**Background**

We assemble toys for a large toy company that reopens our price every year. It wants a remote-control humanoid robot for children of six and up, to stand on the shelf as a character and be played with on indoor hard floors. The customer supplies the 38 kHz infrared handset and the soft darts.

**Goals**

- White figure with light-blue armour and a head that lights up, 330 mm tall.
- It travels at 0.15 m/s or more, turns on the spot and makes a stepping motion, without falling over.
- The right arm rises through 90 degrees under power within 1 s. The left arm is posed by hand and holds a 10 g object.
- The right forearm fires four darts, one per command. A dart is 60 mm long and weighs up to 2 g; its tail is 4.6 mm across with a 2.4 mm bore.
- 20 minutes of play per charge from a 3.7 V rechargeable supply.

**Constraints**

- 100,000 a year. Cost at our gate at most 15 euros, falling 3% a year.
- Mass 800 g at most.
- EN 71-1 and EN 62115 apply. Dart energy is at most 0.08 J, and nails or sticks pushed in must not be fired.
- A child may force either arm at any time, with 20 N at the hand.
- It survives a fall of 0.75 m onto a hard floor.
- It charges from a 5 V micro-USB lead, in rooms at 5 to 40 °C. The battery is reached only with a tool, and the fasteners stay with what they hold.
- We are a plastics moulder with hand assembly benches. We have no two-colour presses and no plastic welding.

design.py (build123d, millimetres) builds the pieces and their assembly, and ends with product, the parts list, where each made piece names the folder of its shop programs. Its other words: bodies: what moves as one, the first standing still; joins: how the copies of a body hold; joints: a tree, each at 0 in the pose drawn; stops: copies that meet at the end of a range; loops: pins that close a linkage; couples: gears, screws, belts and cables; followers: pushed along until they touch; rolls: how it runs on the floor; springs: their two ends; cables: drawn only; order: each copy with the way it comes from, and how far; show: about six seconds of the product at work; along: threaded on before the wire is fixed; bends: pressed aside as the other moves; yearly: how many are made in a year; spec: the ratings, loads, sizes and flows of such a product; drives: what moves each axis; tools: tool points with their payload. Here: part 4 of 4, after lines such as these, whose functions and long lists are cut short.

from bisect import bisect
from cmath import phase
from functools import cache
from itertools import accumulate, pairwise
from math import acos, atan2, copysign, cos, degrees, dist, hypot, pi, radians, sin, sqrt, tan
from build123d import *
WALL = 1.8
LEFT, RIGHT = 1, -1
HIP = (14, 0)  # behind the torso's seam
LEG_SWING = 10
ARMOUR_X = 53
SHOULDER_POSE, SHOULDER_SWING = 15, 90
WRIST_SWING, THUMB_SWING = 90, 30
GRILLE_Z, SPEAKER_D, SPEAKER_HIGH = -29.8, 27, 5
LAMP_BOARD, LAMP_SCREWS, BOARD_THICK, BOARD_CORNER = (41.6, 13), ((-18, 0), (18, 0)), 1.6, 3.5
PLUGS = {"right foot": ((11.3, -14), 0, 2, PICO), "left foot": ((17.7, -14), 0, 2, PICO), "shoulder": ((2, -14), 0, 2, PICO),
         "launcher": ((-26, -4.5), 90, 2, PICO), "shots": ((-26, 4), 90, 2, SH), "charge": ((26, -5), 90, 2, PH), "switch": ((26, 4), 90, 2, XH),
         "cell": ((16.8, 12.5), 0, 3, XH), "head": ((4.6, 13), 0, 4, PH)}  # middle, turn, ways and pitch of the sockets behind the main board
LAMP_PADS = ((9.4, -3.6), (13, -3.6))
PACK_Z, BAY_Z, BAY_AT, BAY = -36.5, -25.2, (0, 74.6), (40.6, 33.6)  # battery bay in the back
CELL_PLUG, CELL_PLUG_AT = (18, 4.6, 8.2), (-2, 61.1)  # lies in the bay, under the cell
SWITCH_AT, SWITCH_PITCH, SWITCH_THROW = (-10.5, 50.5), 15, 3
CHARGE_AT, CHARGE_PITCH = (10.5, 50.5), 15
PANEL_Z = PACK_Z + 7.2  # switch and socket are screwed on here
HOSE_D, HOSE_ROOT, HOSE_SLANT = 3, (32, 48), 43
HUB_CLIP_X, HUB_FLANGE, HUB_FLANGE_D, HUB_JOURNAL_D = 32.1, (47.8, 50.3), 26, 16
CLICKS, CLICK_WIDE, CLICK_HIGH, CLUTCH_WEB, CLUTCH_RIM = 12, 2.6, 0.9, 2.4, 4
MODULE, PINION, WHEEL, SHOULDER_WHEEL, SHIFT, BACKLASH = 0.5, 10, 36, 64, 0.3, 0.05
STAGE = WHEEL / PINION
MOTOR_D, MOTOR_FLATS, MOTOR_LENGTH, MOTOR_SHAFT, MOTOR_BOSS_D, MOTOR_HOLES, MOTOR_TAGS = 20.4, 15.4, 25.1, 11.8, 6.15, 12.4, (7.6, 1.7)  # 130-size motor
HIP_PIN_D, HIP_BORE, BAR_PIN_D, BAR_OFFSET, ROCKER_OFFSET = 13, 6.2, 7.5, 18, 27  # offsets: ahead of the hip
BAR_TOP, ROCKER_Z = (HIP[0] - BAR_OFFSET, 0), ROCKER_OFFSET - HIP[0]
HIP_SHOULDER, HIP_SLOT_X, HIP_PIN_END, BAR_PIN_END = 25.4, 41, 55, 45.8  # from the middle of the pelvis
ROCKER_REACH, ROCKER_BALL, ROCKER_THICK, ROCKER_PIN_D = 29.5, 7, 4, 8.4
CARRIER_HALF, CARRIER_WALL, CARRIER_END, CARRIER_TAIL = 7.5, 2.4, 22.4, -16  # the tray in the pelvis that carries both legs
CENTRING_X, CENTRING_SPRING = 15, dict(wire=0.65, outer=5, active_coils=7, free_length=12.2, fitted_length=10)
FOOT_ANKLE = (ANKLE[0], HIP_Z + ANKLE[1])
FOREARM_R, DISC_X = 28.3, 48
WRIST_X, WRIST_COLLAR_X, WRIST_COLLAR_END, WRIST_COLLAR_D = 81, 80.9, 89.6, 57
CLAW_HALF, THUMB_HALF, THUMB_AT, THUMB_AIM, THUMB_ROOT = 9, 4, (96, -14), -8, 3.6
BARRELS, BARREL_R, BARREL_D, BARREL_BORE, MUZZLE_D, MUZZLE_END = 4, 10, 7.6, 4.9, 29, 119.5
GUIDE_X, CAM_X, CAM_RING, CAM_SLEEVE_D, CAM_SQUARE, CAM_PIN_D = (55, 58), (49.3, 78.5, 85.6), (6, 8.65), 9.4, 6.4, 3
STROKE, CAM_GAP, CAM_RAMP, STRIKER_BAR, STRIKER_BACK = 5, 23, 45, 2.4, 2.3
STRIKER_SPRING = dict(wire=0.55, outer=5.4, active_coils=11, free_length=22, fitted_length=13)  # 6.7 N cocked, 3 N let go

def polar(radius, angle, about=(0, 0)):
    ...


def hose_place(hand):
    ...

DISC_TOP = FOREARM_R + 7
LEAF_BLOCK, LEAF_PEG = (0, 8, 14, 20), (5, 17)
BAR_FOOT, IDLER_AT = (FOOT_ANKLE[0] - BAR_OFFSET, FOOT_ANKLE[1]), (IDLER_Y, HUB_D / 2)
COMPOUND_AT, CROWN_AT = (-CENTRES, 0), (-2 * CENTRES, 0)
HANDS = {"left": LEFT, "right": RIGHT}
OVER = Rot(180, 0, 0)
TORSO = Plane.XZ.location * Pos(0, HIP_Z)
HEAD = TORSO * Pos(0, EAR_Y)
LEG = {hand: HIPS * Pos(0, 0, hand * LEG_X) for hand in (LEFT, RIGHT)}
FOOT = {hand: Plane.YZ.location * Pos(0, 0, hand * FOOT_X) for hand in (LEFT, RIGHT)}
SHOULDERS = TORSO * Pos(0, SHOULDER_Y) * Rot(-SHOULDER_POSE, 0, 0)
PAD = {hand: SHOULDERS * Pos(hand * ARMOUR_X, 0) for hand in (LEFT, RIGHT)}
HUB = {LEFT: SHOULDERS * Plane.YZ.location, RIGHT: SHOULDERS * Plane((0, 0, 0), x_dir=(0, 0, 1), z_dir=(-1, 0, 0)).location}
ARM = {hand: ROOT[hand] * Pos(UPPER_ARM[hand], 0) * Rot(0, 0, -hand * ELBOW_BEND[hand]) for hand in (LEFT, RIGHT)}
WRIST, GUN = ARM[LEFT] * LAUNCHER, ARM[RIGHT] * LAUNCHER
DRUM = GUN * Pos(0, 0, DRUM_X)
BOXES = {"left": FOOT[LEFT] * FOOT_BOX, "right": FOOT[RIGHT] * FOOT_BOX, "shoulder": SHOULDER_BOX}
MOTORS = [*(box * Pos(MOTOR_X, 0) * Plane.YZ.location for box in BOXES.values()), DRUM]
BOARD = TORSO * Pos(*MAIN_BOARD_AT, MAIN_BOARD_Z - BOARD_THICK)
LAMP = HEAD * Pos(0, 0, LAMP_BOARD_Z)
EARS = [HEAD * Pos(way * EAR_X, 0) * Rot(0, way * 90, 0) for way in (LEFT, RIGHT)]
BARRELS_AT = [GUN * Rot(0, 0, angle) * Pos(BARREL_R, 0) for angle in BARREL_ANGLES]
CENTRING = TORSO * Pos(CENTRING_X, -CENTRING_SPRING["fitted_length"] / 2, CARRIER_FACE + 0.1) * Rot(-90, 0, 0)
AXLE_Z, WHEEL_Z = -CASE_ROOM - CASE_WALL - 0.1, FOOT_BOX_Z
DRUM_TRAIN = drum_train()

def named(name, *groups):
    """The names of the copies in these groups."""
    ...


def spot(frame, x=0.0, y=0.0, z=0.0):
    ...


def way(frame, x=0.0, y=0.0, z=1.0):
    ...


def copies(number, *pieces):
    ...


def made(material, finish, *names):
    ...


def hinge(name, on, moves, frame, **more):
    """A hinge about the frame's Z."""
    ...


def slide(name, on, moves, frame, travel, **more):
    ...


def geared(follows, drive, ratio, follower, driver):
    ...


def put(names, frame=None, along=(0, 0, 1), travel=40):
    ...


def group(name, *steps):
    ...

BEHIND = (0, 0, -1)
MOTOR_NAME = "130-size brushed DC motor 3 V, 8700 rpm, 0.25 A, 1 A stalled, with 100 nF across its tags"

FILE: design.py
pieces = {
    **made("ABS", "white plastic", "Torso front", "Torso back", "Battery cover", "Jaw guard", "Foot left half", "Foot right half", "Leg bar",
           *(f"{hand} {part}" for hand in ("Left", "Right")
             for part in ("armour front", "armour back", "arm front", "arm back", "leg outer", "leg inner"))),
    **made("ABS", "#45c1ee plastic", "Chest trim", "Belt plate", "Ear cap", "Side disc", "Hose disc", "Forearm panel", "Sight housing", "Thigh plate",
           "Knee cap", "Ankle cap"),
    **made("ABS", "black plastic", "Ear ring", "Sight barrel", "Muzzle collar", "Wrist collar"),
    **made("ABS", "light grey plastic", "Gearbox base", "Gearbox lid", "Launcher case", "Launcher lid", "Guide plate"),
    **made("PC", "#0c2a2c plastic", "Visor", "Helmet back"),
    **made("PC", "#0b1014 plastic", "Chest lens"),
    **made("PC", "#1f45c8 plastic", "Muzzle"),
    **made("PC", "#4a7cf0 plastic", "Claw front", "Claw back", "Thumb"),
    **made("acetal (POM)", "white plastic", "Shoulder hub", "Wrist hub", "Hip carrier", "Rocker", "Wheel", "Striker", "Motor pinion", "Compound gear",
           "Shoulder pinion"),
    **made("PA6", "#e9e2cc plastic", "Crown gear", "Output gear", "Shoulder gear", "Detent plate", "Cam", "Cam gear"),
    **made("TPE", "black rubber", "Tyre"),
    **made("cold-heading steel C10C", "zinc steel", "Axle", "Pinion axle"),
    **made("spring steel", "steel", "Clutch spring", "Striker spring", "Centring spring"),
    **made("FR4", "green plastic", "Main board", "Lamp board"),
    "Motor": {"bought": MOTOR_NAME, "material": "steel", "finish": "zinc steel", "grams": 16,
              "threads": [{"male": False, "d": 2, "pitch": 0.4, "from": [way_ * MOTOR_HOLES / 2, 0, 0], "to": [way_ * MOTOR_HOLES / 2, 0, -3.2]}
                          for way_ in (-1, 1)]},
    "Motor shaft": {"bought": MOTOR_NAME, "material": "steel", "finish": "steel", "grams": 1},
    "Cell": {"bought": "lithium-polymer cell 802530, 3.7 V 600 mAh, with 3 A protection circuit and 10 k thermistor", "material": "aluminium",
             "finish": "aluminium", "grams": 13},
    "Cell pad": {"bought": "self-adhesive foam pad 30 x 28 x 2", "material": "foam", "finish": "black foam", "grams": 0.1},
    "Speaker pad": {"bought": "self-adhesive foam disc 12 x 2", "material": "foam", "finish": "black foam", "grams": 0.02},
    "Cell plug": {"bought": "keyed three-way plug and socket for leads, 3 A", "material": "PA6", "finish": "red plastic", "grams": 0.8},
    "Keeper washer": {"bought": "nylon retaining washer for a 2.2 screw, 1.8 x 4 x 0.5", "material": "PA6", "finish": "white plastic", "grams": 0.01},
    "Speaker": {"bought": "speaker 27 mm, 8 ohm 0.5 W", "material": "steel", "finish": "black plastic", "grams": 5},
    "Power switch": {"bought": "panel slide switch, 6 V 3 A, ears 15 apart", "material": "steel", "finish": "steel", "grams": 1},
    "Switch knob": {"bought": "panel slide switch, 6 V 3 A, ears 15 apart", "material": "PA6", "finish": "black plastic", "grams": 0.1},
    "Charge socket": {"bought": "micro-USB B panel socket, 5 V 1 A", "material": "steel", "finish": "steel", "grams": 1},
    "Leaf switch": {"bought": "leaf switch, 16 V 0.5 A", "material": "PA6", "finish": "black plastic", "grams": 0.3},
    "Switch leaf": {"bought": "leaf switch, 16 V 0.5 A", "material": "phosphor bronze", "finish": "copper", "flexible": True},
    "Wrist ring": {"bought": "ORING 17x2"}, "Thumb ring": {"bought": "ORING 3x1"}, "Hub clip": {"bought": "DIN6799 8"},
    "Bar washer": {"bought": "large washer ISO 7093, 3.2 x 9 x 0.8", "material": "steel", "finish": "zinc steel", "grams": 0.35},
    "Gear pin": {"bought": "ISO2338 2x16"}, "Foot pin": {"bought": "ISO2338 3x30"}, "Thumb pin": {"bought": "ISO2338 3x14"},
    "Motor screw": {"bought": "ISO7045 M2x4"},  # with a dry locking patch
    "Shell screw": {"bought": "TAPPING 2.6x8"}, "Small screw": {"bought": "TAPPING 2.2x6.5"},
}
bodies = {"torso": ["Torso front-1"], "rocker": ["Rocker-1"], "detent": ["Detent plate-1"], "switch knob": ["Switch knob-1"], "thumb": ["Thumb-1"],
          "claw": [*copies(1, "Wrist hub", "Wrist ring", "Wrist collar", "Claw front", "Claw back", "Thumb pin", "Thumb ring"),
                   *named("Small screw", "claw")],
          "launcher cam": ["Cam-1", "Cam gear-1"], "launcher rotor": copies(4, "Motor shaft", "Motor pinion")}

joins = [["Chest trim-1", "Torso front-1", "glue"], ["Belt plate-1", "Torso front-1", "glue"], ["Jaw guard-1", "Visor-1", "glue"],
         ["Cell pad-1", "Battery cover-1", "glue"], ["Speaker pad-1", "Speaker-1", "glue"],
         ["Forearm panel-1", "Left arm front-1", "glue"], ["Sight housing-1", "Right arm front-1", "glue"],
         *(["Muzzle collar-1", f"Right arm {half}-1", "press"] for half in ("front", "back")),
         ["Wrist collar-1", "Wrist hub-1", "press"], ["Leaf switch-1", "Guide plate-1", "press"], ["Shoulder pinion-1", "Pinion axle-1", "press"],
         ["Motor pinion-4", "Motor shaft-4", "press"], *([pin, "Launcher case-1", "press"] for pin in named("Gear pin", "launcher"))]
RAISE = Rot(0, -90, 0)  # about this frame's Z an arm rises
SHOULDER_RANGE = [-SHOULDER_POSE, SHOULDER_SWING - SHOULDER_POSE]
joints = [
    hinge("right shoulder", "torso", "right arm", SHOULDERS * RAISE * Pos(0, 0, ARMOUR_X), range=SHOULDER_RANGE),
    hinge("left shoulder", "torso", "left arm", SHOULDERS * RAISE * Pos(0, 0, -ARMOUR_X), range=SHOULDER_RANGE,
          holds_by=["Detent plate-1", "Shoulder hub-1"]),
    slide("detent", "torso", "detent", SHOULDERS * RAISE * Pos(0, 0, -HUB_FLANGE[0]), CLICK_HIGH),
    hinge("left wrist", "left arm", "claw", WRIST * Pos(0, 0, WRIST_X), range=[-WRIST_SWING, WRIST_SWING],
          holds_by=["Wrist ring-1", "Left arm front-1"]),
    hinge("thumb", "claw", "thumb", ARM[LEFT] * Pos(*THUMB_AT) * OVER, range=[0, THUMB_SWING], holds_by=["Thumb ring-1", "Thumb-1"]),
    slide("power switch", "torso", "switch knob", TORSO * Pos(*SWITCH_AT, PANEL_Z) * RAISE, SWITCH_THROW,
          holds_by=["Switch knob-1", "Power switch-1"]),
    hinge("launcher", "right arm", "launcher cam", GUN * Pos(0, 0, GUIDE_X[0]) * OVER),
    hinge("launcher rotor", "right arm", "launcher rotor", DRUM * OVER),
]
couples = [geared("shoulder axle", "right shoulder", -SHOULDER_WHEEL / PINION, "Shoulder pinion-1", "Shoulder gear-1")]
stops = [{"joint": f"{name} shoulder", "at": at, "between": [f"Shoulder hub-{k}", half]} for k, name in enumerate(HANDS, 1)
         for at, half in zip(SHOULDER_RANGE, ("Torso front-1", "Torso back-1"))]
stops += [{"joint": "left wrist", "at": at, "between": ["Wrist hub-1", "Left arm back-1"]} for at in (-WRIST_SWING, WRIST_SWING)]
stops += [{"joint": "thumb", "at": at, "between": ["Thumb-1", "Claw front-1"]} for at in (0, THUMB_SWING)]
stops += [{"joint": "power switch", "at": at, "between": ["Switch knob-1", "Power switch-1"]} for at in (0, SWITCH_THROW)]
followers = [{"joint": "detent", "between": ["Detent plate-1", "Shoulder hub-1"], "toward": -1}]
springs = [{"copy": "Clutch spring-1", "from": ["left arm", spot(HUB[LEFT], z=HUB_CLIP_X)],
            "to": ["detent", spot(HUB[LEFT], z=HUB_FLANGE[0] - CLUTCH_WEB)]}]
loops, order = [], []

# The launcher's gear train and strikers
train = [("launcher rotor", "Motor pinion-4"), *((f"launcher gear {k}", f"Compound gear-{k + 3}") for k in (1, 2, 3)), ("launcher", "Cam gear-1")]
for (name, gear), frame in zip(train[1:4], DRUM_TRAIN[1:4]):
    bodies[name] = [gear]
    joints.append(hinge(name, "right arm", name, frame * OVER))
couples += [geared(a, b, -STAGE, gear_a, gear_b) for (a, gear_a), (b, gear_b) in list(pairwise(train))[::-1]]
for k, at in enumerate(BARRELS_AT, 1):
    bodies[name := f"striker {k}"] = [f"Striker-{k}"]
    joints.append(slide(name, "right arm", name, at * Pos(0, 0, CAM_X[1]), STROKE))
    followers.append({"joint": name, "between": [f"Striker-{k}", "Cam-1"], "toward": 1})
    springs.append({"copy": f"Striker spring-{k}", "from": ["right arm", spot(at, z=GUIDE_X[1])],
                    "to": [name, spot(at, z=GUIDE_X[1] + STRIKER_SPRING["fitted_length"])]})

# The three drive gearboxes
for k, (name, box) in enumerate(BOXES.items(), 1):
    host, output = (f"{name} foot", f"{name} wheel") if name in HANDS else ("torso", "shoulder axle")
    shaft, *load = copies(k, "Axle", "Wheel", "Tyre") if name in HANDS else copies(1, "Pinion axle", "Shoulder pinion")
    bodies[host] = [*bodies.get(host, []), *copies(k, "Gearbox base", "Gearbox lid", "Motor"), *named("Gear pin", name),
                    *named("Small screw", f"{name} box")]
    bodies |= {output: [shaft, f"Output gear-{k}", *load], f"{name} gear": [f"Compound gear-{k}"], f"{name} crown": [f"Crown gear-{k}"],
               f"{name} rotor": copies(k, "Motor shaft", "Motor pinion")}
    joints += [hinge(output, host, output, box * Pos(0, 0, WHEEL_Z)), hinge(f"{name} gear", host, f"{name} gear", box * Pos(*COMPOUND_AT)),
               hinge(f"{name} crown", host, f"{name} crown", box * Pos(*CROWN_AT)), hinge(f"{name} rotor", host, f"{name} rotor", MOTORS[k - 1])]
    couples += [geared(f"{name} gear", output, -STAGE, f"Compound gear-{k}", f"Output gear-{k}"),
                geared(f"{name} crown", f"{name} gear", -STAGE, f"Crown gear-{k}", f"Compound gear-{k}"),
                geared(f"{name} rotor", f"{name} crown", -STAGE, f"Motor pinion-{k}", f"Crown gear-{k}")]
    joins += [[f"Motor pinion-{k}", f"Motor shaft-{k}", "press"], [f"Output gear-{k}", shaft, "press"],
              *([pin, f"Gearbox base-{k}", "press"] for pin in named("Gear pin", name))]
    order += [group(f"motor {k}", put(copies(k, "Motor", "Motor shaft")), put(f"Motor pinion-{k}", MOTORS[k - 1], travel=10)),
              group(f"{name} gearbox", put(f"Gearbox base-{k}"), put(named("Gear pin", name), box), put(f"Crown gear-{k}", box),
                    put(f"@motor {k}", box), put(f"Compound gear-{k}", box),
                    put(shaft, box, BEHIND), put(f"Output gear-{k}", box), put(f"Gearbox lid-{k}", box),
                    put(named("Small screw", f"{name} box"), box), *(put(piece, box) for piece in load))]

# Feet and legs: each leg is a parallelogram, and the rocker swings one forward as the other goes back.
# The hips have no drive: the feet's wheels move them. While both feet roll, the rocker's spring brings them side by side again:
# it pulls each foot with 0.4 N in the middle and 0.8 N at the stop, where the weight pushes it out with 0.5 N.
legs = [put("Hip carrier-1"), put("Centring spring-1", TORSO, travel=10), put("Rocker-1", TORSO, travel=10)]
for k, (name, hand) in enumerate(HANDS.items(), 1):
    foot, leg, title = FOOT[hand], LEG[hand], name.title()
    outer, inner, out, back = f"{title} leg outer-1", f"{title} leg inner-1", (0, 0, hand), (0, 0, -hand)
    bodies[f"{name} foot"] += [*copies(k, "Foot left half", "Foot right half", "Foot pin"), *named("Shell screw", f"{name} foot"),
                               *named("Small screw", f"{name} foot")]
    bodies[f"{name} leg"] = [outer, inner, f"Thigh plate-{k}", *copies(2 * k - 1, "Knee cap", "Ankle cap"), *copies(2 * k, "Knee cap", "Ankle cap"),
                             *named("Shell screw", f"{name} leg")]
    bodies |= {f"{name} bar": [f"Leg bar-{k}"], f"{name} idler": copies(k + 2, "Wheel", "Foot pin")}
    joints += [hinge(f"{name} hip", "torso", f"{name} leg", leg * Pos(*HIP, -hand * 15),
                     **({"range": [-LEG_SWING, LEG_SWING], "holds_by": "load"} if hand == LEFT else {})),
               hinge(f"{name} ankle", f"{name} leg", f"{name} foot", foot * Pos(*FOOT_ANKLE)),
               hinge(f"{name} bar", "torso", f"{name} bar", leg * Pos(*BAR_TOP, -hand * 8)),
               hinge(f"{name} idler", f"{name} foot", f"{name} idler", foot * Pos(*IDLER_AT))]
    loops += [{"between": [f"{name} bar", f"{name} foot"], "at": spot(foot, *BAR_FOOT), "axis": way(foot)},
              {"between": [f"{name} leg", "rocker"], "type": "slot", "at": spot(TORSO, hand * ROCKER_REACH, 0, ROCKER_Z), "axis": way(leg),
               "along": way(leg, -ROCKER_REACH, 0, -hand * ROCKER_OFFSET)}]
    joins += [[f"Wheel-{k}", f"Axle-{k}", "press"], [f"Tyre-{k}", f"Wheel-{k}", "press"], [f"Wheel-{k + 2}", f"Foot pin-{k + 2}", "press"],
              [f"Foot pin-{k}", f"Foot left half-{k}", "press"],
              *([cap, outer, "press"] for cap in (f"Thigh plate-{k}", *copies(2 * k - 1, "Knee cap", "Ankle cap"))),
              *([cap, inner, "press"] for cap in copies(2 * k, "Knee cap", "Ankle cap"))]
    order += [group(f"{name} idler", put(f"Foot pin-{k + 2}"), put(f"Wheel-{k + 2}", foot)),
              group(f"{name} foot", put(f"Foot left half-{k}"),
                    *(put(piece, foot, BEHIND) for piece in (f"@{name} gearbox", named("Small screw", f"{name} foot"), f"@{name} idler",
                                                             *copies(k, "Foot pin", "Leg bar", "Foot right half"))),
                    put(named("Shell screw", f"{name} foot"), foot))]
    legs += [put(inner, leg, out, 70), put(f"@{name} foot", leg, out, 70), put(f"Bar washer-{k}", leg, out),
             put(named("Shell screw", f"{name} bar"), leg, out), put(outer, leg, out, 60), put(named("Shell screw", f"{name} leg"), leg, out, 50),
             put([f"Thigh plate-{k}", *copies(2 * k - 1, "Knee cap", "Ankle cap")], leg, out, 15),
             put(copies(2 * k, "Knee cap", "Ankle cap"), leg, back, 10)]
joints.append(hinge("rocker", "torso", "rocker", TORSO * Pos(0, 0, ROCKER_Z)))
springs.append({"copy": "Centring spring-1", "from": ["torso", spot(CENTRING)], "to": ["rocker", spot(CENTRING, z=CENTRING_SPRING["fitted_length"])],
                "window": True})
stops += [{"joint": "left hip", "at": at, "between": ["Left leg inner-1", "Hip carrier-1"]} for at in (-LEG_SWING, LEG_SWING)]
order.append(group("legs", *legs))

# Arms
strikers = [f"Striker-{k + 1}" for k in range(BARRELS)]
striker_springs = [f"Striker spring-{k + 1}" for k in range(BARRELS)]
order += [
    group("launcher gearbox", put("Launcher case-1"), put(copies(4, "Motor", "Motor shaft"), GUN, BEHIND),
          put(["Motor screw-1", "Motor screw-2"], GUN), put("Motor pinion-4", GUN),
          put(named("Gear pin", "launcher"), GUN), *(put(f"Compound gear-{k}", GUN) for k in (4, 5, 6)), put("Cam gear-1", GUN),
          put("Launcher lid-1", GUN), put(named("Small screw", "launcher"), GUN)),
    group("launcher", put("Muzzle-1"), *(put(piece, GUN, BEHIND, 50) for piece in ("Cam-1", strikers, striker_springs, "Guide plate-1")),
          put(named("Small screw", "pillars"), GUN, BEHIND, 50), put(["Leaf switch-1", "Switch leaf-1"], GUN, BEHIND),
          put("@launcher gearbox", GUN, BEHIND), put(named("Small screw", "plate"), GUN, travel=70)),
    group("right forearm", put("Right arm front-1"), put("@launcher", ARM[RIGHT], BEHIND), put("Right arm back-1", ARM[RIGHT], BEHIND),
          put(named("Shell screw", "right arm"), ARM[RIGHT], BEHIND), put("Muzzle collar-1", GUN), put("Sight barrel-1", ARM[RIGHT]),
          put("Sight housing-1", ARM[RIGHT]),
          put("Side disc-2", ARM[RIGHT], (0, 1, 0), 15), put("Hose disc-2", ARM[RIGHT], (0, -1, 0), 15)),
    group("wrist", put("Wrist hub-1"), put("Wrist ring-1", WRIST), put("Wrist collar-1", WRIST)),
    group("claw", put("Claw front-1"), put("Thumb pin-1", ARM[LEFT], BEHIND), put("Thumb-1", ARM[LEFT], BEHIND),
          put("Thumb ring-1", ARM[LEFT], BEHIND),
          put("@wrist", ARM[LEFT], BEHIND), put("Claw back-1", ARM[LEFT], BEHIND), put(named("Small screw", "claw"), ARM[LEFT], BEHIND)),
    group("left forearm", put("Left arm front-1"), put("@claw", ARM[LEFT], BEHIND), put("Left arm back-1", ARM[LEFT], BEHIND),
          put(named("Shell screw", "left arm"), ARM[LEFT], BEHIND), put("Forearm panel-1", ARM[LEFT]), put("Side disc-1", ARM[LEFT], (0, -1, 0), 15),
          put("Hose disc-1", ARM[LEFT], (0, 1, 0), 15)),
]
for k, (name, hand) in enumerate(HANDS.items(), 1):
    title, pad, hub = name.title(), PAD[hand], HUB[hand]
    bodies[f"{name} arm"] = [*copies(1, *(f"{title} {part} {half}" for part in ("armour", "arm") for half in ("front", "back"))),
                             *named("Shell screw", f"{name} armour", f"{name} arm"),
                             *copies(k, "Shoulder hub", "Clutch spring", "Hub clip", "Side disc", "Hose disc")]
    joins += [[f"Ear cap-{k}", f"Ear ring-{k}", "glue"], [f"Ear ring-{k}", "Visor-1", "glue"],
              *([disc, f"{title} arm {half}-1", "press"] for disc in copies(k, "Side disc", "Hose disc") for half in ("front", "back"))]
    order += [group(f"{name} hub", put(f"Shoulder hub-{k}"), put("Detent plate-1" if hand == LEFT else "Shoulder gear-1", hub, BEHIND),
                    put(f"Clutch spring-{k}", hub, BEHIND), put(f"Hub clip-{k}", hub, (-1, 0, 0), 20)),
              group(f"{name} arm", put(f"{title} armour front-1"), put(f"@{name} hub", pad, BEHIND), put(f"@{name} forearm", pad, BEHIND, 120),
                    put(f"{title} armour back-1", pad, BEHIND, 60),
                    put(named("Shell screw", f"{name} armour"), pad, BEHIND, 50))]
bodies["left arm"].append("Forearm panel-1")
# The shoulder gear isn't fast to the arm: it drives the hub through the sprung clutch, which slips when the arm is forced
bodies["right arm"] += [*copies(1, "Shoulder gear", "Sight housing", "Sight barrel", "Muzzle collar", "Muzzle", "Guide plate", "Leaf switch",
                                "Switch leaf", "Launcher case", "Launcher lid"), "Motor-4",
                        "Motor screw-1", "Motor screw-2", *named("Gear pin", "launcher"), *named("Small screw", "launcher", "pillars", "plate"),
                        *striker_springs]

# Head and torso
order += [
    group("shoulder drive", put("@right arm"), put("@shoulder gearbox", HUB[RIGHT], BEHIND, 12)),
    group("helmet back", put("Helmet back-1"), put("Speaker-1", HEAD), put("Speaker pad-1", HEAD), put("Lamp board-1", HEAD),
          put(named("Small screw", "lamp"), HEAD)),
    group("head", put("@helmet back"), put("Visor-1", HEAD), put(named("Shell screw", "head"), HEAD, BEHIND), put("Jaw guard-1", HEAD),
          *(put(piece, ear, travel=10) for k, ear in enumerate(EARS, 1) for piece in copies(k, "Ear ring", "Ear cap"))),
    group("back", put("Torso back-1"), put(["Power switch-1", "Switch knob-1"], TORSO), put("Charge socket-1", TORSO),
          put(named("Small screw", "panel"), TORSO), put("Cell plug-1", TORSO, BEHIND)),
    group("cover", put("Battery cover-1"), put("Cell pad-1", TORSO, travel=10), put(named("Small screw", "cover"), TORSO, BEHIND),
          put(["Keeper washer-1", "Keeper washer-2"], TORSO, travel=10)),
    put("Torso front-1"), put("Main board-1", TORSO, BEHIND), put(named("Small screw", "board"), TORSO, BEHIND),
    put("@shoulder drive", TORSO, BEHIND, 160), put("@left arm", TORSO, BEHIND, 140),
    put("@head", TORSO, BEHIND, 80), put("@legs", TORSO, BEHIND, 100), put(named("Shell screw", "rocker"), TORSO, BEHIND),
    put("@back", TORSO, BEHIND, 60), put(named("Shell screw", "torso"), TORSO, BEHIND, 50),
    put("Cell-1", TORSO, BEHIND), put("@cover", TORSO, BEHIND),
    put("Chest lens-1", TORSO), put(["Chest trim-1", "Belt plate-1"], TORSO),
]


# ---------------------------------------------------------------- Cables
LEAD_D, SUPPLY_LEAD_D = 0.9, 1.1  # 28 AWG, and 24 AWG for cell and switch


def run(body_name, frame, *points):
    return [(body_name, (frame * Pos(*point)).position) for point in points]


def headings(stations):
    """The cable's direction at each station."""
    legs = [(b[1] - a[1]) for a, b in pairwise(stations)]
    return [(come / come.length ** 2 + go / go.length ** 2).normalized() for come, go in zip([legs[0], *legs], [*legs, legs[-1]])]


def cable(d, finish, stations):
    return {"d": d, "finish": finish,
            "through": [[name, [round(v, 2) for v in at], [round(v, 3) for v in on]] for (name, at), on in zip(stations, headings(stations))]}


def lead(starts, stations, ends, d=LEAD_D):
    """A red and a black core, with the thermistor's white one between them if there are three; they run side by side between their terminals."""
    apart, cores, middle = starts[0][-1][1] - starts[-1][-1][1], [list(start) for start in starts], (len(starts) - 1) / 2
    for (name, at), on in zip(stations, headings(stations)):
        apart = (apart - on * apart.dot(on)).normalized()
        for k, core in enumerate(cores):
            core.append((name, at + apart * (middle - k) * (d + 0.1)))
    colours = ("red", *["white"] * (len(starts) - 2), "black")
    return [cable(d, f"{colour} plastic", core + end) for colour, core, end in zip(colours, cores, sorted(ends, key=lambda end: -end[0][1].dot(apart)))]


def plug(name, pins=(0, 1)):
    """Ways of a socket on the main board."""
    at, turn, ways, pitch = PLUGS[name]
    return [run("torso", BOARD * Pos(*at) * Rot(0, 0, turn), *(((k - (ways - 1) / 2) * pitch, 0, z) for z in (-8, 0))) for k in pins]


def tags(body_name, frame, spots, toward):
    return [run(body_name, frame, at, tuple(u + v for u, v in zip(at, toward))) for at in spots]


def motor_tags(body_name, motor, toward=(0, 0, -1)):
    return tags(body_name, motor, [(sign * MOTOR_TAGS[0], sign * MOTOR_TAGS[1], -MOTOR_LENGTH - 3.2) for sign in (-1, 1)], toward)


def service_loop(about, radius, start, z0, z1):
    """One turn of slack, so that the lead can be plugged in with the back held 60 off."""
    return [(*polar(radius, start + 72 * k, about), z0 + (z1 - z0) * k / 5) for k in range(6)]


# Where each lead runs, in the frames of the parts that it passes
FOOT_WAY = ((40.3, 33, 11), (37, 41.5, 7), (26, 46, 3), (12, 48, 0.5), (5, 57, 0))
LEG_WAY = ((9, -88, 4), (17, -54, 0), (17.5, -22, -3), (14.5, -9, -3.5), (14, -3.5, -3.7))
HIP_WAY = {LEFT: ((15, 3, -17.5), (14, 9, -18), (13, 25, 1), (16.5, 54, 5), (17.7, 61, 8)),
           RIGHT: ((-15, 3, -17.5), (-12, 8.6, -17.5), (-5, 9.3, -15), (1, 10, -12.5), (5, 15, -10.5), (8, 24, -2), (10, 52, 5), (11.3, 61, 8))}
SHOULDER_WAY = ((-1, 9.3, 0), (5, 15, 2), (6, 26, 3), (5.5, 48, 3), (2, 60.5, 7.5))
LAUNCHER_WAY = (((-6, 6, 0.5), (-9.5, 15, 1)), ((-17, -7, 1), (-9, -1, 1), (0, 0, 1), (28, 0, 1)),
                ((-19, 99.5, 3), (-18.5, 95, 9), (-24, 87, 7), (-24, 78, 5.8), (-26, 71.8, 7.5)))
LEAF_WAY = (((51, 14, -16), (48.5, 15, -19.5), (41.5, 14.5, -20), (30, 15, -18.5), (22, 10.5, -18), (17, 10, -3), (4.5, 9, 0.5), (-8.5, 13.5, -2.5)),
            ((-17, -12, -1), (-9, -1, -2), (0.5, 0, -1), (26.5, -0.5, -1)), ((-15.5, 99.5, 1), (-15.5, 95, 10.5), (-26.5, 90, 10), (-27, 83, 7.5)))
SPEAKER_WAY = ((-1, 122, -15), (-1, 115, -3), (-1, 104, 0), (0, 94, 3), (2.5, 89, 7))
LAMP_WAY = ((9, 128, -11), (2, 117, 0), (2, 104, -2), (3.5, 93, -1), (6.5, 88.8, 5))
IN_BAY = TORSO * Pos(*CELL_PLUG_AT, BAY_Z - CELL_PLUG[2] / 2)
CELL_TAIL = ((-13.2, 69.5), (-15.5, 69), (-17.8, 65.3), (-15.5, 61.6), (-12.5, 61.1), (-11, 61.1))
CELL_WAY = ((12.5, 61.1, -27), (14.2, 61.5, -22), *service_loop((11, 76), 10, -20, -19, -9), (18.5, 84, -3), (16.8, 88, 5))
SWITCH_WAY = ((-5, 52, -15.5), (6, 53, -15.5), *service_loop((21, 62), 10, -90, -13, -5), (29.5, 66, -3), (26.5, 78.5, 3))
CHARGE_WAY = ((9.5, 49.5, -18), *service_loop((16, 38), 9, 180, -16, -7), (14, 31, -4), (22, 42, -1), (26, 62, 1.5), (26, 70, 6))

# The two hoses hang from the waist and loop round behind the forearms
HOSE_HANG = {LEFT: ((71, 10, -1),), RIGHT: ((-62, 18, 0), (-83, -4, 1))}
HOSE_LOOP = {LEFT: ((84, 26, -54), (80, 48, -35), (66, 57, -16), (52, 51, -3)),
             RIGHT: ((72, -30, -73), (74, -52, -54), (60, -60, -26), (50, -52, -4))}

# One rail: the 3.7 V 600 mAh cell (protected, 3 A), through its plug in the bay, the resettable 2 A fuse F1 and the power switch to the main board.
# U3 charges the cell at 0.26 A from the 5 V socket, between 3 and 44 C by the cell's thermistor and for 6 hours at most; D1 glows behind the
# chest lens until it is full. While the charging lead is in, Q1 holds the bridges asleep, and the controller puts out lamps and voice.
# The motors hang on two HR8833 double bridges, which limit each one's current and cut out when hot; the controller U1 pulses them to 3 V.
# Right and left foot motor, 0.51 A each: U4, at sockets J4 and J5, by twin leads through the hollow hip pins and down the legs.
# Shoulder motor, 0.51 A: U5 at J6. Launcher motor, 0.74 A: U5 at J7, by a twin lead through the hollow shoulder hub.
# Leaf switch, one pulse a shot: an input of U1 at J8, by a twin lead beside the launcher's. At its pulse U5 brakes, and the cam stops within 8 degrees.
# Speaker, 0.3 A: the voice chip U6. Lamp board, 45 mA: transistor Q2. Both at J9, by twin leads through the neck. All at once take 2.6 A.
# U1 reads each bridge's shunt, and turns off a motor that stays at its limit for a second; so the shoulder also finds its stops, and homes on the lower.
# The infrared receiver sits on the main board behind the chest lens. The handset's stop key turns all drives off, and so does the switch.
# Each lead is finished before it is fitted, and its plug passes the bores on its way. The slack at the joints isn't drawn
# The two black hoses carry nothing; their ends are glued into their sockets.
cables = [
    *lead(motor_tags("torso", MOTORS[2], (0, -1, -0.7)), run("torso", TORSO, *SHOULDER_WAY), plug("shoulder")),
    *lead(motor_tags("right arm", DRUM),
          [*run("right arm", ARM[RIGHT], *LAUNCHER_WAY[0]), *run("right arm", PAD[RIGHT], *LAUNCHER_WAY[1]), *run("torso", TORSO, *LAUNCHER_WAY[2])],
          plug("launcher")),
    *lead(tags("right arm", GUN, [(LEAF_BLOCK[1], y, GUIDE_X[0] - 2.5) for y in (16, 18)], (1.5, 0, 0)),
          [*run("right arm", ARM[RIGHT], *LEAF_WAY[0]), *run("right arm", PAD[RIGHT], *LEAF_WAY[1]), *run("torso", TORSO, *LEAF_WAY[2])], plug("shots")),
    *lead(tags("torso", HEAD, [(x, -10, GRILLE_Z + WALL + 2.5) for x in (-3, 3)], (0, 0, 2)), run("torso", TORSO, *SPEAKER_WAY), plug("head")),
    *lead(tags("torso", LAMP, [(*at, BOARD_THICK) for at in LAMP_PADS], (0, 0, 2)), run("torso", TORSO, *LAMP_WAY), plug("head", (2, 3))),
    *lead(tags("torso", IN_BAY, [(CELL_PLUG[0] / 2, 0, z) for z in (-1.2, 0, 1.2)], (1, 0, 0)), run("torso", TORSO, *CELL_WAY), plug("cell", (0, 1, 2)),
          SUPPLY_LEAD_D),
    *lead(tags("torso", TORSO * Pos(*SWITCH_AT, PANEL_Z), [(x, 0, 7.3) for x in (-2.5, 2.5)], (0, 0, 1.5)), run("torso", TORSO, *SWITCH_WAY),
          plug("switch"), SUPPLY_LEAD_D),
    *lead(tags("torso", TORSO * Pos(*CHARGE_AT, PANEL_Z), [(x, 0, 5.3) for x in (2.5, -2.5)], (0, 0, 1.5)), run("torso", TORSO, *CHARGE_WAY),
          plug("charge")),
]
cables += [cable(SUPPLY_LEAD_D, f"{colour} plastic", run("torso", TORSO, *((*at, BAY_Z - CELL_PLUG[2] / 2 + z) for at in CELL_TAIL)))
           for colour, z in (("red", -1.2), ("white", 0), ("black", 1.2))]
for k, (name, hand) in enumerate(HANDS.items()):
    down_the_leg = [*run(f"{name} foot", FOOT[hand], *FOOT_WAY), *run(f"{name} leg", LEG[hand], *((x, y, hand * z) for x, y, z in LEG_WAY))]
    hip_pin = run("torso", TORSO, *((hand * x, 0, -HIP[0]) for x in (HIP_SLOT_X - 2, HIP_SHOULDER, CARRIER_END - 2.4)), *HIP_WAY[hand])
    cables += lead(motor_tags(f"{name} foot", MOTORS[k]), down_the_leg + hip_pin, plug(f"{name} foot"))
    cables.append(cable(HOSE_D, "black rubber",
                        [*run("torso", TORSO * hose_place(hand), (2, 0, 0), (12, 0, 0)), *run("torso", TORSO, *HOSE_HANG[hand]),
                         *run(f"{name} arm", ARM[hand], *HOSE_LOOP[hand], *((DISC_X, hand * (DISC_TOP + z), 0) for z in (2, -8)))]))

product = {
    "name": "Remote-control toy humanoid",
    "yearly": 100000,
    "pieces": pieces, "bodies": bodies, "joins": joins, "joints": joints, "stops": stops, "loops": loops, "couples": couples, "followers": followers,
    "springs": springs, "cables": cables, "order": order,
    "bends": [["Switch leaf-1", "Cam-1"]],
    "rolls": {"along": [0, -1, 0], "wheels": [["left wheel", "Tyre-1"], ["right wheel", "Tyre-2"], ["left idler", "Wheel-3"],
                                              ["right idler", "Wheel-4"]]},
    # The motor gives 0.76 mN m at 6400 rpm, and 2.9 mN m an ampere up to its bridge's limit; the trains pass 52 to 65%.
    # The shoulder's clutch slips at 0.28 N m, so only a hand makes it slip. The tyres carry 59 to 72% of the weight.
    # The controller ramps the feet at 1 m/s2: with both arms up the heels would lift at 1.2, and the toes' skids then hold it to 2.4.
    # Each striker gives its dart 0.024 J. All gears, journals and the cam are greased; no output shaft turns faster than 190 rpm.
    "drives": [*({"joint": f"{name} wheel", "by": copies(k, "Motor", "Motor shaft"), "rated": 0.023, "peak": 0.045, "speed": 820}
                 for k, name in enumerate(HANDS, 1)),
               {"joint": "right shoulder", "by": copies(3, "Motor", "Motor shaft"), "rated": 0.12, "peak": 0.23, "speed": 125},
               {"joint": "launcher", "by": copies(4, "Motor", "Motor shaft"), "rated": 0.07, "peak": 0.2, "speed": 230}],
    "tools": [{"on": "Muzzle-1", "at": spot(GUN, z=MUZZLE_END), "payload_kg": 0.008},
              {"on": "Claw front-1", "at": spot(ARM[LEFT], 126, -6), "payload_kg": 0.01}],
    "show": [{"move": {"roll": 40, "left hip": 9}, "seconds": 0.6}, {"move": {"roll": 80, "left hip": -9}, "seconds": 0.8},
             {"move": {"roll": 120, "left hip": 0}, "seconds": 0.6},
             {"move": {"right shoulder": 75, "left shoulder": 60, "thumb": 30}, "seconds": 1},
             {"move": {"right shoulder": 35, "left wrist": 80}, "seconds": 0.6}, {"light": True, "seconds": 0.3},
             {"move": {"launcher": 360}, "seconds": 1.6, "steady": True},
             {"move": {"right shoulder": 0, "left shoulder": 0, "left wrist": 0, "thumb": 0, "roll": 0}, "seconds": 1.2}],
    "spec": {"size": [None, None, 330], "grams": 800, "volts": 3.7, "run_hours": 0.33},
}
